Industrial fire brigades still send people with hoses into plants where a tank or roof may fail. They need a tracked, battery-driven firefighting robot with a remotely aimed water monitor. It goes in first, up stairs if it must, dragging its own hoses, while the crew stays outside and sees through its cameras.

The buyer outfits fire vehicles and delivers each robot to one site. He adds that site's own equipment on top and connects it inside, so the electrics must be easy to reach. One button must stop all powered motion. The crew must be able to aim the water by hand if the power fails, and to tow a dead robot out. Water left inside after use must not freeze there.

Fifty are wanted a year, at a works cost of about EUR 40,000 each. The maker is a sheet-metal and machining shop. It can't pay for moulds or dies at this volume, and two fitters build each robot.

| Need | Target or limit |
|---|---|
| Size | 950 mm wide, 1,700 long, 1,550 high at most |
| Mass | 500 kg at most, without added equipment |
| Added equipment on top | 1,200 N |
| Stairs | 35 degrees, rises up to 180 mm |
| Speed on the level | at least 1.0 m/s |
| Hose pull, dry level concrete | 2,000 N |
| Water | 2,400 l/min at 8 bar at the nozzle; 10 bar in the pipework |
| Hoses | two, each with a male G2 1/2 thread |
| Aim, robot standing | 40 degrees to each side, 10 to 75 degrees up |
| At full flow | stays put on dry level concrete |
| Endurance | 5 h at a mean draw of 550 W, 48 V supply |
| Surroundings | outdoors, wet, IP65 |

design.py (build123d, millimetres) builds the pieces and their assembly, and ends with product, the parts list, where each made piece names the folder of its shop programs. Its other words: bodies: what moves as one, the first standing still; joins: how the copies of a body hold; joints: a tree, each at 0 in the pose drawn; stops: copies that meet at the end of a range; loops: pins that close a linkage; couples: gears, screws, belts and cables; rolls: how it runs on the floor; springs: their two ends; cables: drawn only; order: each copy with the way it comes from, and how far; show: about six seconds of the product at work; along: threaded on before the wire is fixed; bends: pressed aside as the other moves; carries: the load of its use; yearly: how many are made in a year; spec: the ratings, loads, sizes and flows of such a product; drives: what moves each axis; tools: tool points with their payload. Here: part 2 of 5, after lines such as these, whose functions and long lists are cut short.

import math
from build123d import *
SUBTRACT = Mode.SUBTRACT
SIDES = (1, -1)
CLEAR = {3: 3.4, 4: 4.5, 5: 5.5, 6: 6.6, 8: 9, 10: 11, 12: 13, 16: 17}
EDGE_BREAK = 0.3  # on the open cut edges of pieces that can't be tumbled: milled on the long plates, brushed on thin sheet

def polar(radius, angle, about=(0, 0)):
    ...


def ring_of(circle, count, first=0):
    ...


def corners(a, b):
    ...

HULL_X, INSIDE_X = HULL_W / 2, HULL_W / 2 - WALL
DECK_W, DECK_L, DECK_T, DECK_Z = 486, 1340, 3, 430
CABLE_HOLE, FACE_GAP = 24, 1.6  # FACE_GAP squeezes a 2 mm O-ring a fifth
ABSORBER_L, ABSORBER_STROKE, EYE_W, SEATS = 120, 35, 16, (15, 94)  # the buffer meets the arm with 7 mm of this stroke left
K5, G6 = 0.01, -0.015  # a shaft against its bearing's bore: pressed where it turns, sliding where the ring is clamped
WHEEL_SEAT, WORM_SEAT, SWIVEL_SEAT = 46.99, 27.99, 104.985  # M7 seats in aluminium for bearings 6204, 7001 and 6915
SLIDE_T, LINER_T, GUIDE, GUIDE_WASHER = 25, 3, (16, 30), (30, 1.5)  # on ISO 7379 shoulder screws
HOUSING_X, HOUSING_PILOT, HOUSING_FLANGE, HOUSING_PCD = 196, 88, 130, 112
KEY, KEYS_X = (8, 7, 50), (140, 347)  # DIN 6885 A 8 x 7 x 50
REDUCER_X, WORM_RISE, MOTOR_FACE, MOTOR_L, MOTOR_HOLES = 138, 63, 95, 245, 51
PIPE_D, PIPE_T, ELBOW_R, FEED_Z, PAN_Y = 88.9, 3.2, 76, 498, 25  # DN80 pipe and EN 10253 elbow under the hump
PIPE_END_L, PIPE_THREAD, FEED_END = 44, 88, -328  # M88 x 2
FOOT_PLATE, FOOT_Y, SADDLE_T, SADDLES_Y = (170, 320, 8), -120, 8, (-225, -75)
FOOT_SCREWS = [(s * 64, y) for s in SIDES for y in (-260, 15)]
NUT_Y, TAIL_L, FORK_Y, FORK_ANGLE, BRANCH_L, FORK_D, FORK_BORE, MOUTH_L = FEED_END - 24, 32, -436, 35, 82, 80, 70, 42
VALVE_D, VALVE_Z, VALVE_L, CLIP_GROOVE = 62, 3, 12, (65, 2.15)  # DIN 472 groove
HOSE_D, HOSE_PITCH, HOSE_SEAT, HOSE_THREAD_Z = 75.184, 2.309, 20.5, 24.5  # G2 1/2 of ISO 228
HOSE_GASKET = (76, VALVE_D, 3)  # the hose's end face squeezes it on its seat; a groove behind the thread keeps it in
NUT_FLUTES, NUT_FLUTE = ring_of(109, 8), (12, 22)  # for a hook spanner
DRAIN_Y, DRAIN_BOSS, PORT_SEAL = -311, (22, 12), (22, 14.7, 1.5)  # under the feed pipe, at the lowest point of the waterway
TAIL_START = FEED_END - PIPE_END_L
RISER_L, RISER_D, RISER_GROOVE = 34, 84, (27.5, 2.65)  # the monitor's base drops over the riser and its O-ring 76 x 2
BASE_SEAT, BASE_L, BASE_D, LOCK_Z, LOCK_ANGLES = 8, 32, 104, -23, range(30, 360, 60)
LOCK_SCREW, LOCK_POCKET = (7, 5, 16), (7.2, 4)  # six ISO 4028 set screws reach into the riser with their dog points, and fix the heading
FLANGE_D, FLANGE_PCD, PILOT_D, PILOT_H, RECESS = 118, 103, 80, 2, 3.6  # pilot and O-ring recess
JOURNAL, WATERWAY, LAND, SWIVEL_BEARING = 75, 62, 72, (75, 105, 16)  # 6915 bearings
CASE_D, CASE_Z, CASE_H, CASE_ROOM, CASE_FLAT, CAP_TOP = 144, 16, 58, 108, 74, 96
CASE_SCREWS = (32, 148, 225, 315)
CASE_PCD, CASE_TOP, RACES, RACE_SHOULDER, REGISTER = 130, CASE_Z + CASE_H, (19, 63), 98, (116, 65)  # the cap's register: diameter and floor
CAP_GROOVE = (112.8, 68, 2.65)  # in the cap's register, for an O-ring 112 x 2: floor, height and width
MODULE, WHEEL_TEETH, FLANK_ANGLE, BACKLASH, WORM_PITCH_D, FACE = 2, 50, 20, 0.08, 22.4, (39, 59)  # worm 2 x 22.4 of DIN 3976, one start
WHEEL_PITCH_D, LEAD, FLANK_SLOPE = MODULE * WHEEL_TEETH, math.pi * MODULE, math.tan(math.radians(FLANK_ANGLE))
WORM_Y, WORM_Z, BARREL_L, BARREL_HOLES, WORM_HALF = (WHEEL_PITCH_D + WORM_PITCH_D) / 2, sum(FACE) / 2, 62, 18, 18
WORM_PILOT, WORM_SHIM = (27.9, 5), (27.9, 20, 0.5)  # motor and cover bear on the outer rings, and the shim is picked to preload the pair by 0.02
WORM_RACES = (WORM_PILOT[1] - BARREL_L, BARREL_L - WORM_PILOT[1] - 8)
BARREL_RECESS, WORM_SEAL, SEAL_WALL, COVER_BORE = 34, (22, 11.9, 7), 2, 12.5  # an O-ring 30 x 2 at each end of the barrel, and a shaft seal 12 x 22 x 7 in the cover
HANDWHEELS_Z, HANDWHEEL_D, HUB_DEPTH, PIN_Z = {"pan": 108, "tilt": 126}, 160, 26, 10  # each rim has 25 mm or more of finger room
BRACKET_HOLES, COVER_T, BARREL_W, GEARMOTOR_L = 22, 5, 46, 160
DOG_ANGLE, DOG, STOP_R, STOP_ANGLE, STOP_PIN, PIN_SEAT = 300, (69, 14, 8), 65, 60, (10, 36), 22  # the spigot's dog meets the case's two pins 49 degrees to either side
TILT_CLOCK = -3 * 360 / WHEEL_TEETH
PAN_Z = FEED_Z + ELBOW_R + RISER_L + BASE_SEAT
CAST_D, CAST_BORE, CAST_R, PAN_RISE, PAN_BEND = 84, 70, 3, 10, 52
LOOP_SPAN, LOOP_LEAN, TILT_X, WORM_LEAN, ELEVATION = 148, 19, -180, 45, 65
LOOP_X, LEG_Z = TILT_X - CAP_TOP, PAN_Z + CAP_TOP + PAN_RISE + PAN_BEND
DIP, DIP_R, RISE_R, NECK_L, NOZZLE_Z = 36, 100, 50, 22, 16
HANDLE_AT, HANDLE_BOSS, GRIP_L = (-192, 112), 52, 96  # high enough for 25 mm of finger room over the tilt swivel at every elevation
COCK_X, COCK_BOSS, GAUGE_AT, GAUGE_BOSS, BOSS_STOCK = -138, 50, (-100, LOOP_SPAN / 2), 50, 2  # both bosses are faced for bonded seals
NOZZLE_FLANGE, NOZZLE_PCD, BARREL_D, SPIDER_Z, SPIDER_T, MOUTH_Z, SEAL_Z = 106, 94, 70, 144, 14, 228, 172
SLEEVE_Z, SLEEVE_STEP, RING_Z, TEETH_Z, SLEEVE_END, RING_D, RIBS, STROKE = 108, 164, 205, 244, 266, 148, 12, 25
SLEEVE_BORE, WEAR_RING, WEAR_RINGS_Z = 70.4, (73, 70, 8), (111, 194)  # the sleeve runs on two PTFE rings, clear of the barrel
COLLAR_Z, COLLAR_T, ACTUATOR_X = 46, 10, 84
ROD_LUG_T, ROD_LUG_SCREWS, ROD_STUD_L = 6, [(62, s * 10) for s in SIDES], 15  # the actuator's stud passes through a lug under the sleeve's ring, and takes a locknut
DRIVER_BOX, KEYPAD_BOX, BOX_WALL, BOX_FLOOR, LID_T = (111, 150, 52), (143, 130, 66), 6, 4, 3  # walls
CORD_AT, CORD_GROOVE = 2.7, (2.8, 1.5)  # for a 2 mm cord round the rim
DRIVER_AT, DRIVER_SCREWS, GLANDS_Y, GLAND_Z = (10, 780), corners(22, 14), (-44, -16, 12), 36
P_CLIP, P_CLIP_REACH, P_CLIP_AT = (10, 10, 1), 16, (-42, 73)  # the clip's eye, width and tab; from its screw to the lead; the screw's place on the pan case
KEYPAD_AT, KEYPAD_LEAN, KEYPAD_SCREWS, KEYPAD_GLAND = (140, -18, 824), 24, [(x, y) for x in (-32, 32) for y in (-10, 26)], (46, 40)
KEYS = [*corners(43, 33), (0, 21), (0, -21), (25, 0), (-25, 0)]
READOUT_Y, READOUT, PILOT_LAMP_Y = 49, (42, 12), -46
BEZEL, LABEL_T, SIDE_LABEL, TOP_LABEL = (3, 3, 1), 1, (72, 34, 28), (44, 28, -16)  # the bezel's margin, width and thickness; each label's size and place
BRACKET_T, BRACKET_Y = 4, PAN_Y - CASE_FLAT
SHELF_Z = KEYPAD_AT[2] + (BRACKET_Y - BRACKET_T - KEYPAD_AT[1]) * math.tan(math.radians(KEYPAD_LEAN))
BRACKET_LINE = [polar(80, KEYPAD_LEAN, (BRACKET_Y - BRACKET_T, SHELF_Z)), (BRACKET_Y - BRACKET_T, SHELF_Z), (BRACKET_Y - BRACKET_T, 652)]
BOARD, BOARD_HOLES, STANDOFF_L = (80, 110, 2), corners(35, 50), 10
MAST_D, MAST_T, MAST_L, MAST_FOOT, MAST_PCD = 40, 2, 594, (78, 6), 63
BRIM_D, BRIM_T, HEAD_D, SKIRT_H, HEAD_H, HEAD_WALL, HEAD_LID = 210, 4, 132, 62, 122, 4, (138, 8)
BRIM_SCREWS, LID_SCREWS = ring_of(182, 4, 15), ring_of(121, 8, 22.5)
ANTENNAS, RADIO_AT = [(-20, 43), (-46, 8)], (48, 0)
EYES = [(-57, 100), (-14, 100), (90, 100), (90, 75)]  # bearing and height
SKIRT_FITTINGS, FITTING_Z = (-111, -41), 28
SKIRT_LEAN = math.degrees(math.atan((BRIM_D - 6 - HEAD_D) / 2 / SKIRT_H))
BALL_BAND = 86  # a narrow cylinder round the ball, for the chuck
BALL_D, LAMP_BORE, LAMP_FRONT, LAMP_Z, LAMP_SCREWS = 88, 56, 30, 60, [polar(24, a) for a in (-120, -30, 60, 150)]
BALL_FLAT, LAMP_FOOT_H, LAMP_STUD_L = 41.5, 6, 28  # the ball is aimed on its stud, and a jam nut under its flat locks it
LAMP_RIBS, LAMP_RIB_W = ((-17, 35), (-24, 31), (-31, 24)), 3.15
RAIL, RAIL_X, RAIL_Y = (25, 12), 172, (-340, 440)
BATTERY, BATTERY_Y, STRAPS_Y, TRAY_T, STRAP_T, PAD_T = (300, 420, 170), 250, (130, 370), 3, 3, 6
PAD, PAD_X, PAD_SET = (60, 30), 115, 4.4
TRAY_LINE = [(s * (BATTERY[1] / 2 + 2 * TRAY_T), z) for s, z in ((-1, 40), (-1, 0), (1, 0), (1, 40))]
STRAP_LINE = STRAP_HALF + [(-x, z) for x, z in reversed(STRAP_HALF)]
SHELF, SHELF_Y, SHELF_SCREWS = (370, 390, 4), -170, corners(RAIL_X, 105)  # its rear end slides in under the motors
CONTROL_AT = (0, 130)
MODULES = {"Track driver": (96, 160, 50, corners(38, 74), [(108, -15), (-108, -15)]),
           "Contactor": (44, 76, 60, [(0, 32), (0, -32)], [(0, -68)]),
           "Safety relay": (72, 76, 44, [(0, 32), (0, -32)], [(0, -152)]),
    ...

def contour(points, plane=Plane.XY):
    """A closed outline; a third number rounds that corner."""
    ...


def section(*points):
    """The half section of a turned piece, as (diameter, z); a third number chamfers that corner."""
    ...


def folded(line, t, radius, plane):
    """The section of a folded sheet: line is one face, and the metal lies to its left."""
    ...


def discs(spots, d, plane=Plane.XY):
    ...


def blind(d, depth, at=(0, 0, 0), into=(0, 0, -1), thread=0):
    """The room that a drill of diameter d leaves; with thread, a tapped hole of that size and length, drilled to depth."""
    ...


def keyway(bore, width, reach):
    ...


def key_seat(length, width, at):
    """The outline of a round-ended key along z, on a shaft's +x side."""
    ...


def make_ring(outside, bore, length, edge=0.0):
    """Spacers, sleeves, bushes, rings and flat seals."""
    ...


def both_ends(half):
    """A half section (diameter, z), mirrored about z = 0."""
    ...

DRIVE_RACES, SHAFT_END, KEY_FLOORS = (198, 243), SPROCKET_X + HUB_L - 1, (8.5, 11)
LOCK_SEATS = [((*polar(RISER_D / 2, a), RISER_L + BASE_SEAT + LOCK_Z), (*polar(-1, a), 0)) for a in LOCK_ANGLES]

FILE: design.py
def riser_end_blank():
    (z, w), low, high, foot = RISER_GROOVE, RISER_D - 0.08, PILOT_D - 0.08, RISER_L + BASE_SEAT - BASE_L - 1
    return section((82, 0), (PIPE_D, 0, 1), (PIPE_D, foot), (low, foot), (low, 25, 0.5), (high, 25), (high, z), (76.7, z), (76.7, z + w), (high, z + w), (high, RISER_L, 1), (64, RISER_L), (64, 14))


def make_riser_end():
    with BuildPart() as end:
        revolve(riser_end_blank(), Axis.Z)
        add([blind(*LOCK_POCKET, at, into) for at, into in LOCK_SEATS], mode=SUBTRACT)
    return end.part


FEED_L = PAN_Y - ELBOW_R - FEED_END


DRAIN_HOLE = (-PIPE_D / 2, 0, PAN_Y - ELBOW_R - DRAIN_Y)


def make_feed_pipe():
    with BuildPart() as pipe:
        add(make_ring(PIPE_D, PIPE_D - 2 * PIPE_T, FEED_L))
        extrude(discs([(0, 0)], DRAIN_BOSS[0], Plane(DRAIN_HOLE, z_dir=(1, 0, 0))), 10, mode=SUBTRACT)
    return pipe.part


def make_drain_boss():
    d, length = DRAIN_BOSS
    with BuildPart() as boss:
        revolve(section((14, 0), (d - 0.1, 0), (d - 0.1, length, 0.3), (14, length)), Axis.Z)  # M14 x 1.5
    return boss.part


def make_feed_elbow():
    with BuildPart() as elbow:
        with BuildSketch(Plane.XZ):
            with Locations((0, -ELBOW_R)):
                Circle(PIPE_D / 2)
                Circle(PIPE_D / 2 - PIPE_T, mode=SUBTRACT)
        revolve(axis=Axis.X, revolution_arc=90)
    return elbow.part


def make_pedestal_foot():
    with BuildPart() as foot:
        with BuildSketch():
            RectangleRounded(*FOOT_PLATE[:2], 10)
        extrude(amount=FOOT_PLATE[2])
        extrude(discs([(x, y - FOOT_Y) for x, y in FOOT_SCREWS], CLEAR[10]), FOOT_PLATE[2], mode=SUBTRACT)
    return foot.part


def make_saddle():
    """The pipe's axis is at the origin."""
    sole = DECK_Z + FOOT_PLATE[2] - FEED_Z
    with BuildPart() as saddle:
        extrude(contour([(-75, sole), (75, sole), (75, sole + 10), (52, -8), (-52, -8), (-75, sole + 10)]), SADDLE_T, dir=(0, 0, 1))
        extrude(discs([(0, 0)], PIPE_D + 0.2), SADDLE_T, mode=SUBTRACT)
    return saddle.part


def union_nut_blank():
    return section((PIPE_THREAD, 0), (102, 0, 1.5), (102, 26), (99, 26), (99, 29), (102, 29), (102, 36, 2.5), (FORK_D + 0.4, 36, 0.5), (FORK_D + 0.4, 29), (89, 29), (89, 16), (PIPE_THREAD, 16))


def make_union_nut():
    with BuildPart() as nut:
        revolve(union_nut_blank(), Axis.Z)
        extrude(discs(NUT_FLUTES, NUT_FLUTE[0]), NUT_FLUTE[1], mode=SUBTRACT)
    return nut.part


def make_union_tail():
    collar = TAIL_START - NUT_Y + 29
    with BuildPart() as tail:
        revolve(section((FORK_BORE, RECESS), (PILOT_D, RECESS), (PILOT_D, 0, 0.4), (85, 0, 0.5), (85, collar, 0.5), (FORK_D, collar), (FORK_D, TAIL_L, 1), (FORK_BORE, TAIL_L)), Axis.Z)
    return tail.part


FORK_ARMS = [(90, TAIL_START - TAIL_L - FORK_Y), (-90 + FORK_ANGLE, BRANCH_L), (-90 - FORK_ANGLE, BRANCH_L)]


def fork_arm(k, d):
    """One arm of the twin inlet, mitred against its neighbours."""
    angle, length = FORK_ARMS[k]
    left, right = (min((s * (other - angle)) % 360 for other, _ in FORK_ARMS if other != angle) / 2 for s in SIDES)
    with BuildPart() as arm:
        extrude(discs([(0, 0)], d, Plane((0, 0, 0), x_dir=(0, 0, 1), z_dir=(*polar(1, angle), 0))), length)
        extrude(contour([(0, 0), polar(400, angle - right), polar(400, angle), polar(400, angle + left)]), d, both=True, mode=Mode.INTERSECT)
    return arm.part


FORK_ENDS = [Plane((*polar(length, angle), 0), x_dir=(0, 0, 1), z_dir=(*polar(-1, angle), 0)) for angle, length in FORK_ARMS]


def twin_inlet_blank():
    with BuildPart() as blank:
        add([fork_arm(k, FORK_D) for k in range(3)])
        add([weld_bevel(end, FORK_D, FORK_BORE) for end in FORK_ENDS[1:]], mode=SUBTRACT)
        fillet(edge_near(blank, (0, -FORK_D / 2 / math.sin(math.radians(FORK_ANGLE)), 0)), CAST_R)
    return blank.part


def make_twin_inlet():
    with BuildPart() as inlet:
        add(twin_inlet_blank())
        add([fork_arm(k, FORK_BORE) for k in range(3)], mode=SUBTRACT)
    return inlet.part


def make_inlet_mouth():
    """Hose mouth with a female G2 1/2 thread; behind the gasket's seat it is bored for a check valve and its circlip."""
    (d, w), z, groove = CLIP_GROOVE, VALVE_Z + VALVE_L, HOSE_GASKET[0] + 0.4
    with BuildPart() as mouth:
        revolve(section((56, 0), (FORK_D, 0, 1), (FORK_D, MOUTH_L - 26), (84, MOUTH_L - 23), (84, MOUTH_L - 12), (88, MOUTH_L - 10), (88, MOUTH_L, 1.5), (HOSE_D, MOUTH_L), (HOSE_D, HOSE_THREAD_Z),
                        (groove, HOSE_THREAD_Z), (groove, HOSE_SEAT), (VALVE_D, HOSE_SEAT, 0.5), (VALVE_D, z + w), (d, z + w), (d, z), (VALVE_D, z), (VALVE_D, VALVE_Z), (56, VALVE_Z)), Axis.Z)
    return mouth.part


def base_flange_blank():
    return section((PILOT_D, 0, 0.4), (FLANGE_D, 0, 0.5), (FLANGE_D, -16, 1), (BASE_D, -16), (BASE_D, -BASE_L, 1), (RISER_D, -BASE_L, 1), (RISER_D, -16.5), (PILOT_D, -16.5, 1),
                   (PILOT_D, -BASE_SEAT), (64, -BASE_SEAT), (64, -RECESS), (PILOT_D, -RECESS))


def make_base_flange():
    with BuildPart() as flange:
        revolve(base_flange_blank(), Axis.Z)
        for x, y in ring_of(FLANGE_PCD, 6, 30):
            add(blind(6, 13, (x, y, 0), thread=10), mode=SUBTRACT)
        for angle in LOCK_ANGLES:
            extrude(discs([(0, 0)], 10, Plane((*polar(BASE_D / 2, angle), LOCK_Z), z_dir=(*polar(-1, angle), 0))), 14, mode=SUBTRACT)
    return flange.part


# ================================================================ monitor
SPIGOT_KEY, SPIGOT_KEY_Z, SPIGOT_KEY_FLOOR = (6, 6, 18), WORM_Z, 34  # DIN 6885 A 6 x 6 x 18
RACE_TOP, NUT_Z = (z + SWIVEL_BEARING[2] for z in RACES)
SEAL_GROOVE, LAND_GAP, WEEP = (89.5, 3.15), 0.2, (3, 45, 81.5)  # for an O-ring 68 x 2.5; what passes it runs out by the weep hole: diameter, angle, height


def spigot_blank():
    (z, w), land = SEAL_GROOVE, LAND - 2 * LAND_GAP
    return section((WATERWAY, -PILOT_H), (PILOT_D - 0.1, -PILOT_H, 0.3), (PILOT_D - 0.1, 0), (FLANGE_D, 0, 0.5), (FLANGE_D, 8, 1), (81, 8), (81, RACES[0]), (JOURNAL + G6, RACES[0]),
                   (JOURNAL + G6, NUT_Z + 8, 1.1), (land, NUT_Z + 8), (land, z), (67.9, z), (67.9, z + w), (land, z + w), (land, CAP_TOP - 1, 0.8), (WATERWAY, CAP_TOP - 1))


def make_spigot():
    with BuildPart() as spigot:
        revolve(spigot_blank(), Axis.Z)
        extrude(discs(ring_of(FLANGE_PCD, 6, 30), CLEAR[6]), 8, mode=SUBTRACT)
        extrude(key_seat(SPIGOT_KEY[2], SPIGOT_KEY[0], (SPIGOT_KEY_FLOOR, 0, SPIGOT_KEY_Z)), 6, mode=SUBTRACT)
    return spigot.part


def make_stop_dog():
    """A lug on the rim of the spigot's flange."""
    reach, width, t = DOG
    with BuildPart() as dog:
        extrude(contour([(0, -width / 2), (reach, -width / 2, 1), (reach, width / 2, 1), (0, width / 2)]), t, dir=(0, 0, 1))
        extrude(discs([(0, 0)], FLANGE_D + 0.1), t, mode=SUBTRACT)
    return dog.part


def make_ring_nut():
    with BuildPart() as nut:
        revolve(section((JOURNAL, 0), (81, 0), (81, 1), (88, 1), (88, 7.5, 0.5), (JOURNAL, 7.5)), Axis.Z)  # M75 x 1.5
        for x, y in ring_of(88, 4):
            add(blind(3, 2.5, (x, y, 4.2), (-x, -y, 0)), mode=SUBTRACT)
    return nut.part


def case_outline(pad):
    with BuildSketch() as outline:
        Circle(CASE_D / 2)
        with Locations((0, WORM_Y)):
            Rectangle(2 * BARREL_L, BARREL_W)
        with Locations((0, WORM_Y / 2 + 10)):
            Rectangle(2 * BARREL_L, 30)
        if pad:
            with Locations((0, -CASE_FLAT)):
                Rectangle(68, 20, align=(Align.CENTER, Align.MIN))
        fillet([v for v in outline.vertices() if abs(math.hypot(v.X, v.Y) - CASE_D / 2) < 1e-4 and abs(v.Y) > 1], 9.5)
    return outline.sketch


CASE_HOLES = [polar(CASE_PCD / 2, a) for a in CASE_SCREWS]
STOP_PINS = [polar(STOP_R, DOG_ANGLE + s * STOP_ANGLE) for s in SIDES]
CASE_BORE = [(RACE_SHOULDER, CASE_Z), (RACE_SHOULDER, RACES[0]), (SWIVEL_SEAT, RACES[0]), (SWIVEL_SEAT, RACE_TOP, 0.5), (CASE_ROOM, RACE_TOP), (CASE_ROOM, REGISTER[1]), REGISTER,
             (REGISTER[0], CASE_TOP - 1.5), (REGISTER[0] + 1.2, CASE_TOP)]
BARREL_ENDS = [Plane((s * BARREL_L, WORM_Y, WORM_Z), z_dir=(-s, 0, 0)) for s in SIDES]


def worm_case(pad):
    """Packed with grease. With pad, it has a flat with two tapped holes for the boxes' bracket, and a tapped hole on top for the feed lead's clip."""
    recess = make_turned((0, 0), (BARREL_RECESS, 0), (BARREL_RECESS, FACE_GAP), (WORM_SEAT + 1, FACE_GAP), (WORM_SEAT - 1, FACE_GAP + 1), (0, FACE_GAP + 1))
    with BuildPart() as case:
        extrude(Plane.XY.offset(CASE_Z) * case_outline(pad), CASE_H)
        revolve(section((0, CASE_Z), *CASE_BORE, (0, CASE_TOP)), Axis.Z, mode=SUBTRACT)
        extrude(discs([(WORM_Y, WORM_Z)], WORM_SEAT, Plane.YZ), CASE_D, both=True, mode=SUBTRACT)  # two 7001 bearings
        add([end * recess for end in BARREL_ENDS], mode=SUBTRACT)
        extrude(discs(CASE_HOLES, CLEAR[6]), CASE_TOP, mode=SUBTRACT)
        add([blind(STOP_PIN[0] - 0.03, PIN_SEAT + 0.5, (x, y, CASE_Z), (0, 0, 1)) for x, y in STOP_PINS], mode=SUBTRACT)
        for s in SIDES:
            for u, v in corners(BARREL_HOLES, BARREL_HOLES):
                add(blind(4, 12, (s * BARREL_L, WORM_Y + u, WORM_Z + v), (-s, 0, 0), thread=9), mode=SUBTRACT)
            if pad:
                add(blind(6, 16, (s * BRACKET_HOLES, -CASE_FLAT, WORM_Z), (0, 1, 0), thread=12), mode=SUBTRACT)
        if pad:
            add(blind(4, 12, (*P_CLIP_AT, CASE_TOP), thread=9), mode=SUBTRACT)
    return case.part


def make_pan_worm_case():
    return worm_case(True)


def make_tilt_worm_case():
    """Plain and round where the handle sweeps over it."""
    return worm_case(False)


WEEP_HOLE = ((*polar(CASE_D / 2, WEEP[1]), WEEP[2]), (*polar(-1, WEEP[1]), 0))


def swivel_cap_blank():
    d, z, (floor, at, width) = REGISTER[0] - 0.06, REGISTER[1] + 0.5, CAP_GROOVE
    return section((SWIVEL_SEAT, z, 0.5), (d, z, 0.5), (d, at), (floor, at), (floor, at + width), (d, at + width),
                   (d, CASE_TOP), (CASE_D, CASE_TOP, 0.5), (CASE_D, CAP_TOP, 0.5), (PILOT_D - 0.1, CAP_TOP), (PILOT_D - 0.1, CAP_TOP + PILOT_H, 0.3),
                   (LAND, CAP_TOP + PILOT_H), (LAND, NUT_Z + 8.5, 1), (RACE_SHOULDER, NUT_Z + 8.5), (RACE_SHOULDER, NUT_Z + 0.2), (SWIVEL_SEAT, NUT_Z + 0.2))


def make_swivel_cap():
    with BuildPart() as cap:
        revolve(swivel_cap_blank(), Axis.Z)
        extrude(discs(CASE_HOLES, CLEAR[6]), CAP_TOP, mode=SUBTRACT)
        extrude(discs([(0, 0)], WEEP[0], Plane(WEEP_HOLE[0], z_dir=WEEP_HOLE[1])), 26, mode=SUBTRACT)
    return cap.part


WORM_ROOT, WORM_TIP, WHEEL_TIP = WORM_PITCH_D - 2.4 * MODULE, WORM_PITCH_D + 2 * MODULE, WHEEL_PITCH_D + 3 * MODULE
GROOVE_FLOOR = LEAD / 2 + BACKLASH / 2 - 2.4 * MODULE * FLANK_SLOPE


def wheel_flank(r, z, s):
    """The angle from a gap's middle to its flank s, at radius r and z above the worm's axis: as far as the thread reaches while it rolls through the gap."""
    def reach(roll):
        depth = WORM_Y - r * math.cos(roll)
        half = (LEAD + BACKLASH) / 4 - (math.hypot(depth, z) - WORM_PITCH_D / 2) * FLANK_SLOPE
        return s * roll + (half + s * (LEAD * math.atan2(z, depth) / math.tau - r * math.sin(roll))) / (WHEEL_PITCH_D / 2)

    return s * math.degrees(max(reach(k / 200) for k in range(-70, 71)))


def wheel_gap(z):
    root, top = WORM_Y - math.sqrt((WORM_TIP / 2 + 0.2 * MODULE) ** 2 - z * z), WHEEL_TIP / 2 + 0.2
    with BuildSketch(Plane.XY.offset(WORM_Z + z)) as gap:
        with BuildLine():
            ahead, behind = ([polar(r, 180 / WHEEL_TEETH + wheel_flank(r, z, s)) for r in (root, (root + top) / 2, top)] for s in SIDES)
            ThreePointArc(*behind)
            Line(behind[2], ahead[2])
            ThreePointArc(*reversed(ahead))
            Line(ahead[0], behind[0])
        make_face()
    return gap.sketch


def make_worm_wheel():
    """A stock wheel, ordered with its bore and keyway. Its throat wraps the worm, so the flanks meet along lines: 230 MPa at 60 N m."""
    with BuildPart() as gap:
        loft([wheel_gap((FACE[1] - WORM_Z + 0.2) * k / 3) for k in range(-3, 4)])
    with BuildPart() as wheel:
        revolve(section((JOURNAL + 0.02, FACE[0], 0.4), (WHEEL_TIP, FACE[0]), (WHEEL_TIP, FACE[1]), (JOURNAL + 0.02, FACE[1], 0.4)), Axis.Z)
        with Locations((0, 0, WORM_Z)):
            Torus(WORM_Y, WORM_PITCH_D / 2 - MODULE, mode=SUBTRACT)
        with PolarLocations(0, WHEEL_TEETH):
            add(gap.part, mode=SUBTRACT)
        extrude(keyway(JOURNAL, SPIGOT_KEY[0], 40.3), FACE[1], mode=SUBTRACT)
    return wheel.part


def make_wheel_spacer():
    """One on each side of the worm wheel; the ring nut clamps all three between the bearings' inner rings."""
    return make_ring(82, JOURNAL + 0.1, FACE[0] - RACE_TOP, 0.3)


WORM_JOURNAL, WORM_SHAFT = 12 + K5, 11.95


def worm_blank(axis, stock=0.0):
    """stock: what is left on the diameter of journals and shaft for grinding."""
    (motor, wheel), end, journal, shaft = WORM_RACES, HANDWHEELS_Z[axis] + HUB_DEPTH, WORM_JOURNAL + stock, WORM_SHAFT + stock
    return section((0, motor), (journal, motor, 0.5), (journal, motor + 8), (16, motor + 8), (16, -WORM_HALF), (WORM_TIP, -WORM_HALF, 3), (WORM_TIP, WORM_HALF, 3), (16, WORM_HALF), (16, wheel),
                   (journal, wheel), (journal, wheel + 8), (shaft, wheel + 8.5), (shaft, end, 0.5), (0, end))


def make_worm(axis="pan"):
    """Single start, right hand; the slot takes the gearmotor's tang."""
    wide = GROOVE_FLOOR + (WORM_TIP + 0.6 - WORM_ROOT) * FLANK_SLOPE
    groove = contour([(WORM_ROOT / 2, -GROOVE_FLOOR / 2), (WORM_TIP / 2 + 0.3, -wide / 2), (WORM_TIP / 2 + 0.3, wide / 2), (WORM_ROOT / 2, GROOVE_FLOOR / 2)], Plane.XZ)
    turn = Solid.sweep(groove.face(), Edge.make_helix(LEAD, LEAD, WORM_PITCH_D / 2), is_frenet=True)
    with BuildPart() as worm:
        revolve(Rot(0, 0, 90) * worm_blank(axis), Axis.Z)
        for k in range(-4, 4):
            add(Pos(0, 0, k * LEAD) * turn, mode=SUBTRACT)
        with Locations((0, 0, WORM_RACES[0])):
            Box(14, 3, 10, mode=SUBTRACT)
        extrude(discs([(0, HANDWHEELS_Z[axis] + PIN_Z)], 4, Plane.YZ), 7, both=True, mode=SUBTRACT)
    return worm.part


def make_long_worm():
    return make_worm("tilt")


COVER_SPIGOT = WORM_PILOT[1] - WORM_SHIM[2]


def cover_outline():
    with BuildSketch() as outline:
        RectangleRounded(BARREL_W - 1, BARREL_W - 1, 4)
    return outline.sketch


def make_worm_cover():
    """The shaft seal is pressed into its spigot from inside, so that no water stands on it."""
    with BuildPart() as cover:
        extrude(cover_outline(), COVER_T)
        extrude(discs([(0, 0)], WORM_PILOT[0]), -COVER_SPIGOT)
        revolve(section((0, -COVER_SPIGOT), (WORM_SEAL[0] + 1, -COVER_SPIGOT), (WORM_SEAL[0], 0.5 - COVER_SPIGOT), (WORM_SEAL[0], COVER_T - SEAL_WALL), (COVER_BORE, COVER_T - SEAL_WALL),
                        (COVER_BORE, COVER_T), (0, COVER_T)), Axis.Z, mode=SUBTRACT)
        extrude(discs(corners(BARREL_HOLES, BARREL_HOLES), CLEAR[4]), COVER_T, mode=SUBTRACT)
    return cover.part


def waterway(path, d):
    with BuildPart() as run:
        sweep(discs([(0, 0)], d, Plane(path @ 0, x_dir=(0, 0, 1), z_dir=path % 0)), path)
    return run.part


def cast_flange(face, d):
    """A flange on the plane face, whose z points into the casting; its back slopes, for draft and feeding."""
    with BuildPart() as flange:
        revolve(section((0, 0), (d, 0), (d, 11, 1.5), (CAST_D + 10, 14), (CAST_D - 8, 20), (0, 20)), Axis.Z)
    return face * flange.part


def cast_boss(x, y, height):
    with BuildPart() as boss:
        with Locations((x, y, 0)):
            Cone(17, 13, height + BOSS_STOCK, align=(Align.CENTER, Align.CENTER, Align.MIN))
    return boss.part


def port_cuts(at, height, floor):
    """The face for a bonded seal, and the M14 x 1.5 thread."""
    with BuildPart() as cuts:
        with Locations((*at, 0)):
            add(make_turned((0, floor), (14, floor), (14, height), (32, height), (32, height + 2 * BOSS_STOCK), (0, height + 2 * BOSS_STOCK)))
    return cuts.part


def edge_near(builder, spot):
    return builder.edges().sort_by_distance(spot)[0]


def neck_of(flange):
    """A point of the corner between a cast flange and its pipe."""
    return flange[0].from_local_coords((-CAST_D / 2, 0, 17))


def weld_bevel(face, d=CAST_D, bore=CAST_BORE):
    with BuildPart() as bevel:
        revolve(section((bore + 5, 0), (d + 2, 0), (d + 2, 0.55 * (d - bore - 3) / 2)), Axis.Z)
    return face * bevel.part


def face_at(x, y, angle):
    """A flange face in a casting's parting plane, z toward angle; its x is the casting's z."""
    return Plane((x, y, 0), x_dir=(0, 0, 1), z_dir=(*polar(1, angle), 0))


# Each flange: its face, and the tapped holes in it.
PAN_FLANGE = (face_at(0, 0, 90), [(-y, x) for x, y in CASE_HOLES])
LOOP_FLANGE = (face_at(0, LOOP_SPAN, 180), [polar(CASE_PCD / 2, 90 + WORM_LEAN + LOOP_LEAN + a) for a in CASE_SCREWS])
TILT_FLANGE = (face_at(TILT_X, 0, 0), [(x, -y) for x, y in ring_of(FLANGE_PCD, 6, 120 + WORM_LEAN + ELEVATION + TILT_CLOCK)])
OUTLET_FLANGE = (face_at(0, NOZZLE_Z, -90), ring_of(NOZZLE_PCD, 4, 45))


def flange_cuts(face, holes):
    """The recess for pilot and O-ring, and the tapped holes."""
    with BuildPart() as cuts:
        revolve(section((0, 0), (PILOT_D + 1, 0), (PILOT_D, 0.5), (PILOT_D, RECESS), (0, RECESS)), Axis.Z)
        extrude(discs(holes, 6), 19)
    return [face * solid for solid in cuts.solids()]


def pan_path():
    with BuildLine() as path:
        Line((0, 0), (0, PAN_RISE))
        bend = JernArc((0, PAN_RISE), (0, 1), PAN_BEND, 90)
        Line(bend @ 1, (LOOP_X, PAN_RISE + PAN_BEND))
    return path.wire()


def pan_elbow_blank():
    with BuildPart() as blank:
        add(waterway(pan_path(), CAST_D))
        add(cast_flange(PAN_FLANGE[0], CASE_D))
        add(cast_boss(COCK_X, PAN_RISE + PAN_BEND, COCK_BOSS))
        add(weld_bevel(face_at(LOOP_X, PAN_RISE + PAN_BEND, 0)), mode=SUBTRACT)
        for spot in (neck_of(PAN_FLANGE), (COCK_X, PAN_RISE + PAN_BEND + 14, CAST_D / 2 - 2)):
            fillet(edge_near(blank, spot), CAST_R)
    return blank.part


def make_pan_elbow():
    with BuildPart() as elbow:
        add(pan_elbow_blank())
        add(waterway(pan_path(), CAST_BORE), mode=SUBTRACT)
        add(flange_cuts(*PAN_FLANGE), mode=SUBTRACT)
        add(port_cuts((COCK_X, PAN_RISE + PAN_BEND), COCK_BOSS, 0), mode=SUBTRACT)
    return elbow.part


def loop_path():
    with BuildLine() as path:
        Line((0, 0), (-12, 0))
        bend = JernArc((-12, 0), (-1, 0), LOOP_SPAN / 2, -180)
        Line(bend @ 1, (0, LOOP_SPAN))
    return path.wire()


def loop_blank():
    with BuildPart() as blank:
        add(waterway(loop_path(), CAST_D))
        add(cast_flange(LOOP_FLANGE[0], CASE_D))
        add(cast_boss(*GAUGE_AT, GAUGE_BOSS))
        add(weld_bevel(face_at(0, 0, 180)), mode=SUBTRACT)
        for spot in (neck_of(LOOP_FLANGE), (GAUGE_AT[0] - 15, GAUGE_AT[1], 30)):
            fillet(edge_near(blank, spot), CAST_R)
    return blank.part


def make_loop():
    with BuildPart() as loop:
        add(loop_blank())
        add(waterway(loop_path(), CAST_BORE), mode=SUBTRACT)
        add(flange_cuts(*LOOP_FLANGE), mode=SUBTRACT)
        add(port_cuts(GAUGE_AT, GAUGE_BOSS, 20), mode=SUBTRACT)
    return loop.part


def tilt_path():
    """It dips and comes round again, so that the jet's line meets both axes."""
    with BuildLine() as path:
        neck = Line((TILT_X, 0), (TILT_X + NECK_L, 0))
        dip = JernArc(neck @ 1, (1, 0), DIP_R, -DIP)
        run = PolarLine(dip @ 1, (-(dip @ 1).X - RISE_R * (1 + math.sin(math.radians(DIP)))) / math.cos(math.radians(DIP)), -DIP)
        rise = JernArc(run @ 1, run % 1, RISE_R, 90 + DIP)
        Line(rise @ 1, (0, NOZZLE_Z))
    return path.wire()


def tilt_elbow_blank():
    (x, y), half = HANDLE_AT, HANDLE_BOSS / 2
    with BuildPart() as blank:
        add(waterway(tilt_path(), CAST_D))
        add(cast_flange(TILT_FLANGE[0], FLANGE_D))
        add(cast_flange(OUTLET_FLANGE[0], NOZZLE_FLANGE))
        for across, up, a, b in ((TILT_X + 30, 20, 23, 14), (TILT_X + 16, 66, 14, 12), (x - 2, y, 12, 10)):
            with BuildSketch(Plane((across, up, 0), x_dir=(1, 0, 0), z_dir=(0, 1, 0))):
                Ellipse(a, b)
        loft()
        revolve(face_at(x, y, 0) * section(*both_ends([(30, half - 0.5, 1.5), (10, half), (0, half)])), Axis((x, y, 0), (1, 0, 0)))
        for spot in (neck_of(OUTLET_FLANGE), (x - 3, y - 15, 0), neck_of(TILT_FLANGE), (TILT_X + 39, CAST_D / 2 - 3, 11)):
            fillet(edge_near(blank, spot), CAST_R)
    return blank.part


def make_tilt_elbow():
    with BuildPart() as elbow:
        add(tilt_elbow_blank())
        add(waterway(tilt_path(), CAST_BORE), mode=SUBTRACT)
        add(flange_cuts(*TILT_FLANGE) + flange_cuts(*OUTLET_FLANGE), mode=SUBTRACT)
        extrude(discs([(0, 0)], 10, face_at(*HANDLE_AT, 0)), HANDLE_BOSS / 2, both=True, mode=SUBTRACT)
    return elbow.part

def make_handle_grip():
    """Four finger swells and an end guard, on an M10 stud."""
    swell = (GRIP_L - 14) / 4
    waves = [(r, 4 + (k + share) * swell, radius) for k in range(4) for r, share, radius in ((13, 0.4, 7), (13, 0.6, 7), (8.9, 1, 9))][:-1]
    with BuildPart() as grip:
        revolve(section((0, -20), (10, -20, 1), (10, -4), (7.8, -4), (7.8, 0), (0, 0)), Axis.Z)
        revolve(contour([(0, 0), (9.5, 0), (9.5, 4, 6), *waves, (9.5, GRIP_L - 10), (15.5, GRIP_L - 6), (15.5, GRIP_L, 2), (0, GRIP_L)], Plane.XZ), Axis.Z)
    return grip.part


def make_nozzle_barrel():
    """z runs along the jet from the tilt axis, here and in the nozzle's baffle and sleeve."""
    seat = SPIDER_Z + SPIDER_T
    with BuildPart() as barrel:
        revolve(section((60, NOZZLE_Z - PILOT_H, 1), (PILOT_D - 0.1, NOZZLE_Z - PILOT_H, 0.3), (PILOT_D - 0.1, NOZZLE_Z), (NOZZLE_FLANGE, NOZZLE_Z, 0.5), (NOZZLE_FLANGE, NOZZLE_Z + 7, 1),
                        (74, NOZZLE_Z + 7), (74, COLLAR_Z), (BARREL_D - 0.15, COLLAR_Z), (BARREL_D - 0.15, SEAL_Z), (67.1, SEAL_Z), (67.1, SEAL_Z + 2.65), (BARREL_D - 0.15, SEAL_Z + 2.65), (BARREL_D - 0.15, MOUTH_Z, 1),
                        (64, MOUTH_Z), (55, MOUTH_Z - 10), (55, seat), (60, seat)), Axis.Z)
        extrude(discs(OUTLET_FLANGE[1], CLEAR[6], Plane.XY.offset(NOZZLE_Z)), 7, mode=SUBTRACT)
    return barrel.part


def spider_blank():
    return section((10, 0), (60.05, 0, 0.5), (60.05, SPIDER_T, 0.8), (10, SPIDER_T))


def spider_windows():
    with BuildSketch() as windows:
        Circle(27.5)
        Circle(9, mode=SUBTRACT)
        with PolarLocations(15, 3):
            Rectangle(30, 4, mode=SUBTRACT)
        fillet([v for v in windows.vertices() if abs(v.Y) > 0.1], 3.5)
    return windows.sketch


def make_spider():
    with BuildPart() as spider:
        revolve(spider_blank(), Axis.Z)
        extrude(spider_windows(), SPIDER_T, mode=SUBTRACT)
    return spider.part


def make_baffle():
    """Its cone leaves a ring gap of 5.6 at the barrel's mouth: 2,400 l/min at 8 bar."""
    seat = SPIDER_Z + SPIDER_T
    with BuildPart() as baffle:
        revolve(section((0, seat - 14), (10, seat - 14, 1), (10, seat - 2.5), (8, seat - 2.5), (8, seat), (18, seat, 0.5), (18, 205), (74, 245), (74, 292), (66, 298), (0, 298)), Axis.Z)
        for s in SIDES:
            add(blind(5, 5, (s * 22, 0, 298)), mode=SUBTRACT)  # for a pin spanner
    return baffle.part


def sleeve_blank():
    d, _, width = WEAR_RING
    grooves = [p for z in reversed(WEAR_RINGS_Z) for p in ((SLEEVE_BORE, z + width + 0.2), (d, z + width + 0.2), (d, z), (SLEEVE_BORE, z))]
    return section((SLEEVE_BORE, SLEEVE_Z, 1), (88, SLEEVE_Z, 2), (88, SLEEVE_STEP - 4), (106, SLEEVE_STEP), (106, RING_Z), (RING_D, RING_Z, 2), (RING_D, TEETH_Z - 2), (RING_D - 4, TEETH_Z),
                   (RING_D - 4, SLEEVE_END, 1), (122, SLEEVE_END), (94, TEETH_Z - 4), (94, 211), (SLEEVE_BORE, 205), *grooves)


FLUTES, FLUTE_D, FOG_SLOT = ring_of(RING_D + 9, RIBS, 180 / RIBS), 21, (14, 8)


def make_nozzle_sleeve():
    """Its ribbed ring ends in fog teeth."""
    with BuildPart() as sleeve:
        revolve(sleeve_blank(), Axis.Z)
        extrude(discs(FLUTES, FLUTE_D, Plane.XY.offset(RING_Z)), SLEEVE_END - RING_Z, mode=SUBTRACT)
        with BuildSketch(Plane.XY.offset(SLEEVE_END)):
            with PolarLocations(RING_D / 2 - 10, RIBS, 180 / RIBS):
                Rectangle(30, FOG_SLOT[0])
        extrude(amount=-FOG_SLOT[1], mode=SUBTRACT)
        add([blind(4, 15, (x, y, RING_Z), (0, 0, 1), thread=12) for x, y in ROD_LUG_SCREWS], mode=SUBTRACT)
    return sleeve.part


def make_actuator_lug():
    x, y = ROD_LUG_SCREWS[0]
    half = [(x - 7, y + 7, 3), (x + 7, y + 7, 6), (ACTUATOR_X + 8, 6, 5)]
    with BuildPart() as lug:
        extrude(contour(both_ends(half)), ROD_LUG_T, dir=(0, 0, 1))
        for spots, d in ((ROD_LUG_SCREWS, CLEAR[4]), ([(ACTUATOR_X, 0)], CLEAR[5])):
            extrude(discs(spots, d), ROD_LUG_T, mode=SUBTRACT)
    return lug.part


def collar_outline():
    with BuildSketch() as outline:
        Circle(BARREL_D / 2 + 7)
        with Locations((ACTUATOR_X / 2 + 10, 0)):
            RectangleRounded(ACTUATOR_X + 10, 30, 8)
        fillet([v for v in outline.vertices() if abs(math.hypot(v.X, v.Y) - BARREL_D / 2 - 7) < 1e-4 and abs(v.Y) > 1], 8)
    return outline.sketch


def make_actuator_collar():
    with BuildPart() as collar:
        extrude(collar_outline(), COLLAR_T)
        revolve(section((0, 0), (BARREL_D + 1, 0), (BARREL_D, 0.5), (BARREL_D, COLLAR_T), (0, COLLAR_T)), Axis.Z, mode=SUBTRACT)
        extrude(discs([(ACTUATOR_X, 0)], CLEAR[6]), COLLAR_T, mode=SUBTRACT)
        extrude(discs([(0, COLLAR_T / 2)], 5, Plane.XZ), 45, both=True, mode=SUBTRACT)
    return collar.part


def lid_screws(size):
    return corners(size[0] / 2 - 6, size[1] / 2 - 6)


def box_outline(size):
    with BuildSketch() as outline:
        RectangleRounded(*size[:2], 8)
    return outline.sketch


def box_room(size, grow=0.0):
    with BuildSketch() as outline:
        RectangleRounded(*(side - 2 * (BOX_WALL - grow) for side in size[:2]), 22 + grow)
    return outline.sketch


def make_box(size, floor_holes, wall_holes):
    """An open box with a tapped hole in each corner; wall_holes: (point, way in, diameter)."""
    with BuildPart() as box:
        extrude(box_outline(size), size[2])
        extrude(Plane.XY.offset(BOX_FLOOR) * box_room(size), size[2], mode=SUBTRACT)
        with BuildSketch(Plane.XY.offset(size[2])):
            add(box_room(size, CORD_AT + CORD_GROOVE[0] / 2))
            add(box_room(size, CORD_AT - CORD_GROOVE[0] / 2), mode=SUBTRACT)
        extrude(amount=-CORD_GROOVE[1], mode=SUBTRACT)
        for x, y in lid_screws(size):
            add(blind(4, 13, (x, y, size[2]), thread=10), mode=SUBTRACT)
        for spots, d in floor_holes:
            extrude(discs(spots, d), BOX_FLOOR, mode=SUBTRACT)
        for at, way, d in wall_holes:
            extrude(discs([(0, 0)], d, Plane(at, z_dir=way)), 12, mode=SUBTRACT)
    return box.part


KEYPAD = Pos(*KEYPAD_AT) * Rot(KEYPAD_LEAN, 0, 0)
DRIVER = Pos(DRIVER_AT[0], BRACKET_Y - BRACKET_T, DRIVER_AT[1]) * Rot(90, 0, 0)
PASSAGE = (KEYPAD * Pos(-KEYPAD_BOX[0] / 2, -42, 28)).position  # from box to box
DRIVER_PASSAGE = (DRIVER_BOX[0] / 2, *tuple(Plane(DRIVER).to_local_coords(PASSAGE))[1:])
DRIVER_PORTS = [((-DRIVER_BOX[0] / 2, y, GLAND_Z), (1, 0, 0), 12) for y in GLANDS_Y] + [(DRIVER_PASSAGE, (-1, 0, 0), 12)]
KEYPAD_PORTS = [((KEYPAD_GLAND[0], KEYPAD_BOX[1] / 2, KEYPAD_GLAND[1]), (0, -1, 0), 12), (tuple(Plane(KEYPAD).to_local_coords(PASSAGE)), (1, 0, 0), 12)]


def make_driver_box():
    return make_box(DRIVER_BOX, [(DRIVER_SCREWS, CLEAR[4]), (BOARD_HOLES, 4.2)], DRIVER_PORTS)


def make_keypad_box():
    return make_box(KEYPAD_BOX, [(KEYPAD_SCREWS, CLEAR[4])], KEYPAD_PORTS)


def make_driver_lid():
    with BuildPart() as lid:
        extrude(box_outline(DRIVER_BOX), LID_T)
        extrude(discs(lid_screws(DRIVER_BOX), CLEAR[4]), LID_T, mode=SUBTRACT)
    return lid.part


def make_keypad_lid():
    with BuildPart() as lid:
        extrude(box_outline(KEYPAD_BOX), LID_T)
        for spots, d in ((lid_screws(KEYPAD_BOX), CLEAR[4]), (KEYS, 16.2), ([(0, PILOT_LAMP_Y)], 12.2)):
            extrude(discs(spots, d), LID_T, mode=SUBTRACT)
        with BuildSketch():
            with Locations((0, READOUT_Y)):
                RectangleRounded(*READOUT, 1)
        extrude(amount=LID_T, mode=SUBTRACT)
    return lid.part


def make_keypad_bezel():
    margin, width, t = BEZEL
    with BuildPart() as bezel:
        with BuildSketch():
            RectangleRounded(*(side - 2 * margin for side in KEYPAD_BOX[:2]), 22)
            RectangleRounded(*(side - 2 * (margin + width) for side in KEYPAD_BOX[:2]), 22 - width, mode=SUBTRACT)
        extrude(amount=t)
        chamfer(bezel.edges().group_by(Axis.Z)[-1], EDGE_BREAK)
    return bezel.part


def make_label(size):
    with BuildPart() as label:
        with BuildSketch():
            RectangleRounded(*size[:2], 3)
        extrude(amount=LABEL_T)
    return label.part


def make_keypad_label():
    return make_label(SIDE_LABEL)


def make_driver_label():
    return make_label(TOP_LABEL)


def make_box_bracket():
    """Stands on the pan case; the driver box hangs behind it, and the keypad lies on its shelf."""
    left, right, low = DRIVER_AT[0] - 50, KEYPAD_AT[0] + 45, BRACKET_LINE[-1][1]
    with BuildPart() as bracket:
        extrude(folded(BRACKET_LINE, BRACKET_T, BRACKET_T, Plane.YZ.offset(left)), right - left, dir=(1, 0, 0))
        extrude(contour([(left, SHELF_Z - 6), (KEYPAD_AT[0] - 45, SHELF_Z - 6), (KEYPAD_AT[0] - 45, 900), (left, 900)], Plane.XZ), 100, both=True, mode=SUBTRACT)
        extrude(contour([(40, low), (right, low), (right, 742), (80, 706)], Plane.XZ), 100, both=True, mode=SUBTRACT)
        extrude(discs([(s * BRACKET_HOLES, PAN_Z + WORM_Z) for s in SIDES], CLEAR[6], Plane.XZ), 100, both=True, mode=SUBTRACT)
        extrude(discs(DRIVER_SCREWS, 4, Plane(DRIVER)), -BRACKET_T, mode=SUBTRACT)
        extrude(discs(KEYPAD_SCREWS, 4, Plane(KEYPAD)), -BRACKET_T, mode=SUBTRACT)
    return bracket.part


def make_board():
    with BuildPart() as board:
        with BuildSketch():
            Rectangle(*BOARD[:2])
        extrude(amount=BOARD[2])
        extrude(discs(BOARD_HOLES, 3.2), BOARD[2], mode=SUBTRACT)
    return board.part


def make_main_board():
    return make_board()


def make_monitor_board():
    return make_board()


# ================================================================ mast, lamps, trays
def make_mast_foot():
    """The tube is welded over its spigot; the recess takes an O-ring 30 x 2."""
    (d, t), spigot = MAST_FOOT, MAST_D - 2 * MAST_T - 0.4
    with BuildPart() as foot:
        revolve(section((34, 0), (d, 0, 0.5), (d, t, 0.5), (spigot, t), (spigot, t + 12, 1), (CABLE_HOLE, t + 12, 1), (CABLE_HOLE, FACE_GAP), (34, FACE_GAP)), Axis.Z)
        extrude(discs(ring_of(MAST_PCD, 4, 45), CLEAR[6]), t, mode=SUBTRACT)
    return foot.part


def make_mast_tube():
    return make_ring(MAST_D, MAST_D - 2 * MAST_T, MAST_L)


RADIO_SCREWS = [(RADIO_AT[0] + x, RADIO_AT[1] + y) for x, y in MODULES["Radio"][3]]


def make_head_base():
    with BuildPart() as base:
        extrude(discs([(0, 0)], BRIM_D), BRIM_T)
        for spots, d in (([(0, 0)], CABLE_HOLE), (BRIM_SCREWS, CLEAR[4]), (RADIO_SCREWS, 4)):
            extrude(discs(spots, d), BRIM_T, mode=SUBTRACT)
    return base.part


EYE_SEATS = [Plane((*polar(HEAD_D / 2, a), z), z_dir=(*polar(1, a), 0)) for a, z in EYES]
SKIRT_SEATS = [Plane((*polar((BRIM_D - 6) / 2 - FITTING_Z * math.tan(math.radians(SKIRT_LEAN)), a), FITTING_Z),
                     z_dir=(*polar(math.cos(math.radians(SKIRT_LEAN)), a), math.sin(math.radians(SKIRT_LEAN)))) for a in SKIRT_FITTINGS]


def head_shell_blank():
    """The recess at each end takes an O-ring."""
    inside, rim = HEAD_D - 2 * HEAD_WALL, BRIM_D - 8
    return section((166, FACE_GAP), (172, FACE_GAP), (172, 0), (rim, 0), (rim, 1 / math.tan(math.radians(SKIRT_LEAN))), (HEAD_D, SKIRT_H), (HEAD_D, HEAD_H, 0.5),
                   (114, HEAD_H), (114, HEAD_H - FACE_GAP), (108, HEAD_H - FACE_GAP), (108, HEAD_H - 8), (inside, HEAD_H - 13), (inside, SKIRT_H - 2), (166, 24))


def make_head_shell():
    with BuildPart() as shell:
        revolve(head_shell_blank(), Axis.Z)
        add([blind(4, 11, (x, y, 0), (0, 0, 1), thread=8) for x, y in BRIM_SCREWS], mode=SUBTRACT)
        add([blind(3, 9.5, (x, y, HEAD_H), thread=7.5) for x, y in LID_SCREWS], mode=SUBTRACT)
        for seat in EYE_SEATS + SKIRT_SEATS:
            extrude(discs([(0, 0)], 16.5, seat), 12, both=True, mode=SUBTRACT)
    return shell.part


def make_head_lid():
    with BuildPart() as lid:
        extrude(discs([(0, 0)], HEAD_LID[0]), HEAD_LID[1])
        for spots, d in ((LID_SCREWS, CLEAR[3]), ([*ANTENNAS, (0, 0)], 8)):
            extrude(discs(spots, d), HEAD_LID[1], mode=SUBTRACT)
    return lid.part


def lamp_ball_blank():
    """z points forward."""
    r, band = BALL_D / 2, math.sqrt(BALL_D ** 2 - BALL_BAND ** 2) / 2
    front, back = (math.sqrt(r * r - z * z) for z in (LAMP_FRONT, r - 3))
    with BuildSketch(Plane.XZ) as half:
        with BuildLine():
            RadiusArc((back, 3 - r), (BALL_BAND / 2, -band), -r)
            Line((BALL_BAND / 2, -band), (BALL_BAND / 2, band))
            RadiusArc((BALL_BAND / 2, band), (front, LAMP_FRONT), -r)
            Polyline((front, LAMP_FRONT), (LAMP_BORE / 2, LAMP_FRONT), (LAMP_BORE / 2, 10), (25, 10), (25, -12), (0, -12), (0, 3 - r), (back, 3 - r))
        make_face()
        for z, floor in LAMP_RIBS:
            with Locations((floor, z)):
                Rectangle(20, LAMP_RIB_W, align=(Align.MIN, Align.CENTER), mode=SUBTRACT)  # cooling ribs
    return half.sketch


def make_lamp_ball():
    with BuildPart() as ball:
        revolve(lamp_ball_blank(), Axis.Z)
        split(bisect_by=Plane.YZ.offset(BALL_FLAT), keep=Keep.BOTTOM)
        extrude(discs([(0, 0)], 16, Plane.YZ), BALL_D, mode=SUBTRACT)  # M16 x 1.5
    return ball.part


def make_lamp_foot():
    """The recess takes an O-ring 30 x 2."""
    with BuildPart() as foot:
        revolve(section((8, FACE_GAP), (34, FACE_GAP), (34, 0), (60, 0), (60, 4, 1), (36, 4), (32, LAMP_FOOT_H), (13.6, LAMP_FOOT_H), (13.6, LAMP_FOOT_H + 3.15), (16, LAMP_FOOT_H + 3.15),
                        (16, LAMP_FOOT_H + LAMP_STUD_L, 1), (8, LAMP_FOOT_H + LAMP_STUD_L)), Axis.Z)
        extrude(discs(LAMP_SCREWS, CLEAR[3]), 4, mode=SUBTRACT)
    return foot.part


RAIL_HOLES = [*STRAPS_Y, *sorted({SHELF_Y + y for _, y in SHELF_SCREWS})]


def make_floor_rail():
    with BuildPart() as rail:
        extrude(contour([(x * RAIL[0] / 2, y) for x, y in ((-1, RAIL_Y[0]), (1, RAIL_Y[0]), (1, RAIL_Y[1]), (-1, RAIL_Y[1]))]), RAIL[1], dir=(0, 0, 1))
        extrude(discs([(0, y) for y in RAIL_HOLES], 6), RAIL[1], mode=SUBTRACT)
    return rail.part


def make_battery_tray():
    with BuildPart() as tray:
        extrude(folded(TRAY_LINE, TRAY_T, TRAY_T, Plane.YZ), RAIL_X + 13, both=True)
        extrude(discs([(s * RAIL_X, y - BATTERY_Y) for s in SIDES for y in STRAPS_Y], CLEAR[6]), TRAY_T, mode=SUBTRACT)
    return tray.part


def make_battery_strap():
    with BuildPart() as strap:
        extrude(folded(STRAP_LINE, STRAP_T, STRAP_T, Plane.XZ), 15, both=True)
        extrude(discs([(s * RAIL_X, 0) for s in SIDES], CLEAR[6]), STRAP_T, mode=SUBTRACT)
    return strap.part


def make_battery_pad():
    with BuildPart() as pad:
        Box(*PAD, PAD_T, align=(Align.CENTER, Align.CENTER, Align.MIN))
    return pad.part


MODULE_SCREWS = [(x + u, y + v) for *_, holes, spots in MODULES.values() for x, y in spots for u, v in holes]
CONTROL_POSTS = [(CONTROL_AT[0] + x, CONTROL_AT[1] + y) for x, y in BOARD_HOLES]


def make_equipment_plate():
    with BuildPart() as plate:
        with BuildSketch():
            RectangleRounded(*SHELF[:2], 8)
        extrude(amount=SHELF[2])
        for spots, d in ((SHELF_SCREWS, CLEAR[6]), (MODULE_SCREWS, 4), (CONTROL_POSTS, 4.2)):
            extrude(discs(spots, d), SHELF[2], mode=SUBTRACT)
    return plate.part


# ================================================================ bought parts
CAP_HEADS = {3: 5.5, 4: 7, 5: 8.5, 6: 10, 8: 13, 10: 16}
BUTTON_HEADS = {3: 5.7, 4: 7.6, 5: 9.5, 6: 10.5, 8: 14, 10: 17.5}
FLATS = {5: 8, 8: 13, 10: 16, 12: 18, 16: 24}
HEX_HEADS = {8: 5.3, 10: 6.4, 12: 7.5}
NUT_HEIGHTS = {"ISO4035": {12: 6, 16: 8}, "ISO4032": {5: 4.7}, "ISO7040": {5: 4.7, 10: 8.4, 16: 14.8}, "DIN1587": {12: 9.6}}


def hexagon(flats, z=0.0):
    with BuildSketch(Plane.XY.offset(z)) as sketch:
        RegularPolygon(flats / 2, 6, major_radius=False)
    return sketch.sketch


def make_screw(kind, d, length):
    head = {"ISO4762": lambda: [(CAP_HEADS[d], 0), (CAP_HEADS[d], d, d / 10), (0, d)],
            "ISO7380": lambda: [(BUTTON_HEADS[d], 0), (BUTTON_HEADS[d], 0.1 * d), (1.4 * d, 0.38 * d), (0.75 * d, 0.55 * d), (0, 0.55 * d)]}.get(kind, lambda: [(0, 0)])()
    with BuildPart() as screw:
        revolve(section((0, -length), (d, -length, min(0.6, d / 8)), (d, 0), *head), Axis.Z)
        if kind == "ISO4017":
            extrude(hexagon(FLATS[d]), HEX_HEADS[d])
        else:
            extrude(hexagon(d * (0.8 if kind == "ISO4762" else 0.55), head[-1][1]), -0.35 * d, mode=SUBTRACT)
    return screw.part


def make_nut(kind, d):
    h, flats = NUT_HEIGHTS[kind][d], FLATS[d]
    with BuildPart() as nut:
        extrude(hexagon(flats), h)
        if kind == "ISO7040":
            revolve(section((0, h), (0.94 * flats, h), (0.8 * flats, h + 0.3 * d), (0, h + 0.3 * d)), Axis.Z)
        if kind == "DIN1587":
            extrude(discs([(0, 0)], 0.95 * flats), 2 * d - 0.475 * flats)
            with Locations((0, 0, 2 * d - 0.475 * flats)):
                Sphere(0.475 * flats, arc_size1=0, align=(Align.CENTER, Align.CENTER, Align.MIN))
        extrude(discs([(0, 0)], d), 1.2 * d if kind == "DIN1587" else 2 * d, mode=SUBTRACT)
    return nut.part


def make_panel_nut(d):
    with BuildPart() as nut:
        extrude(hexagon(d + 4), 3)
        extrude(discs([(0, 0)], d), 3, mode=SUBTRACT)
    return nut.part


def make_inner_ring(bore, outside, width):
    return make_turned((bore, 0, 0.3), *((bore + 0.32 * (outside - bore), z) for z in (0, width)), (bore, width, 0.3))


def make_outer_ring(bore, outside, width):
    return make_turned((outside, width, 0.3), *((bore + 0.32 * (outside - bore) + 0.5, z) for z in (width, 0)), (outside, 0, 0.3))


def make_o_ring(bore, cord):
    with BuildPart() as ring:
        Torus((bore + cord) / 2, cord / 2)
    return ring.part


def make_box_cord(size):
    """A 2 mm cord as it lies in a box's groove."""
    line = box_room(size, CORD_AT).wire()
    with BuildPart() as cord:
        sweep(discs([(0, 0)], 2, Plane(line @ 0, z_dir=line % 0)), line)
    return cord.part


def make_turned(*points):
    """A round bought part, from its half section."""
    with BuildPart() as part:
        revolve(section(*points), Axis.Z)
    return part.part


def make_dowel(d, length):
    return make_turned((0, 0), (d, 0, 1), (d, length, 1), (0, length))


def make_gland(d):
    tall = {12: 22, 16: 25}[d]
    with BuildPart() as gland:
        revolve(section((0, -8), (d, -8), (d, 0), (d, 5.5), (d + 4.8, 5.5), (d + 4.8, tall - 5), (d - 0.5, tall), (0, tall)), Axis.Z)
        extrude(hexagon(d + 3), 3.5)
        extrude(discs([(0, 0)], 0.55 * d), 30, both=True, mode=SUBTRACT)
    return gland.part


def make_key(width, height, length):
    with BuildPart() as key:
        extrude(key_seat(length, width, (0, 0, 0)), height)
    return key.part


def make_guide_screw():
    d, length = GUIDE
    with BuildPart() as screw:
        revolve(section((0, -length - 18), (12, -length - 18, 0.9), (12, -length), (d - 0.03, -length), (d - 0.03, 0), (24, 0), (24, 11, 1), (0, 11)), Axis.Z)
        extrude(hexagon(8, 11), -5, mode=SUBTRACT)
    return screw.part


def make_absorber_rod():
    """The upper eye at the origin, with the spring's seat and the piston rod along z."""
    with BuildPart() as rod:
        revolve(section((0, 8), (12, 8), (14, SEATS[0] - 3.5), (32, SEATS[0] - 2.5), (32, SEATS[0]), (8, SEATS[0]), (8, 62), (0, 62)), Axis.Z)
        extrude(discs([(0, 0)], 20, Plane.YZ), EYE_W / 2 - 0.15, both=True)
        revolve(Plane.YZ * section((0, 8), (0, -8), *reversed(both_ends([(13.2, 8), (12.05, 7.4)]))), Axis.X, mode=SUBTRACT)
    return rod.part


def make_absorber_body():
    top = SEATS[0] + ABSORBER_STROKE
    with BuildPart() as body:
        revolve(section((8.1, top), (19, top, 1), (19, SEATS[1]), (32, SEATS[1]), (32, SEATS[1] + 3), (15, SEATS[1] + 5), (12, ABSORBER_L - 8), (0, ABSORBER_L - 8), (0, 98), (8.1, 98)), Axis.Z)
        extrude(discs([(0, ABSORBER_L)], 19, Plane.YZ), EYE_W / 2 - 0.15, both=True)
        extrude(discs([(0, ABSORBER_L)], 10.05, Plane.YZ), EYE_W, both=True, mode=SUBTRACT)
    return body.part


def make_reducer(hand):
    """Right-angle reducer, size 63, with an output flange; z is the distance from the robot's middle, x points forward."""
    worm = Plane((0, hand * WORM_RISE, REDUCER_X), x_dir=(0, 1, 0), z_dir=(1, 0, 0))
    with BuildPart() as case:
        extrude(contour([(-72, -72 * hand, 18), (72, -72 * hand, 18), (72, 102 * hand, 8), (-72, 102 * hand, 8)], Plane.XY.offset(REDUCER_X)), 51, both=True)
        revolve(section((0, 180), (104, 180), (104, INSIDE_X - 12), (HOUSING_FLANGE, INSIDE_X - 12), (HOUSING_FLANGE, INSIDE_X), (0, INSIDE_X)), Axis.Z)
        extrude(discs([(0, 0)], 80, worm), MOTOR_FACE - 12)
        extrude(contour([(*p, 12) for p in corners(65, 65)], worm.offset(MOTOR_FACE)), -12)
        revolve(section((0, 80), (40.1, 80), (40.1, REDUCER_X - 17), (103, REDUCER_X - 17), (103, REDUCER_X + 17), (40.1, REDUCER_X + 17), (40.1, 192), (63, 192), (63, DRIVE_RACES[0] - 0.2),
                        (71.8, DRIVE_RACES[0] - 0.2), (71.8, HOUSING_X - 0.5), (HOUSING_PILOT + 0.1, HOUSING_X - 0.5), (HOUSING_PILOT + 0.1, INSIDE_X), (0, INSIDE_X)), Axis.Z, mode=SUBTRACT)
        revolve(worm * section((0, -51), (24.1, -51), (24.1, 47), (36.2, 47), (36.2, 55.2), (30.1, 55.2), (30.1, MOTOR_FACE - 4), (90.05, MOTOR_FACE - 4), (90.05, MOTOR_FACE), (0, MOTOR_FACE)), Axis(worm.origin, (1, 0, 0)), mode=SUBTRACT)
        extrude(discs(ring_of(HOUSING_PCD, 6), 8, Plane.XY.offset(INSIDE_X)), -12, mode=SUBTRACT)
        extrude(discs(corners(MOTOR_HOLES, MOTOR_HOLES), 8, worm.offset(MOTOR_FACE)), -12, mode=SUBTRACT)
    return case.part


def make_reducer_wheel():
    with BuildPart() as wheel:
        revolve(section((0, 87), (40, 87), (40, REDUCER_X - 16.9), (100, REDUCER_X - 16.9), (100, REDUCER_X + 16.9), (40, REDUCER_X + 16.9), (40, 191), (0, 191)), Axis.Z)
        extrude(keyway(25, KEY[0], 15.8), 200, mode=SUBTRACT)
    return wheel.part


def make_reducer_worm():
    """z = 0 at the motor's face."""
    with BuildPart() as worm:
        revolve(section((0, -MOTOR_FACE - 50.9), (24, -MOTOR_FACE - 50.9), (24, -47.9), (36, -47.9), (36, -39.9), (30, -39.9), (30, -5), (0, -5)), Axis.Z)
        extrude(keyway(19, 6, 12.3), -42, mode=SUBTRACT)
    return worm.part
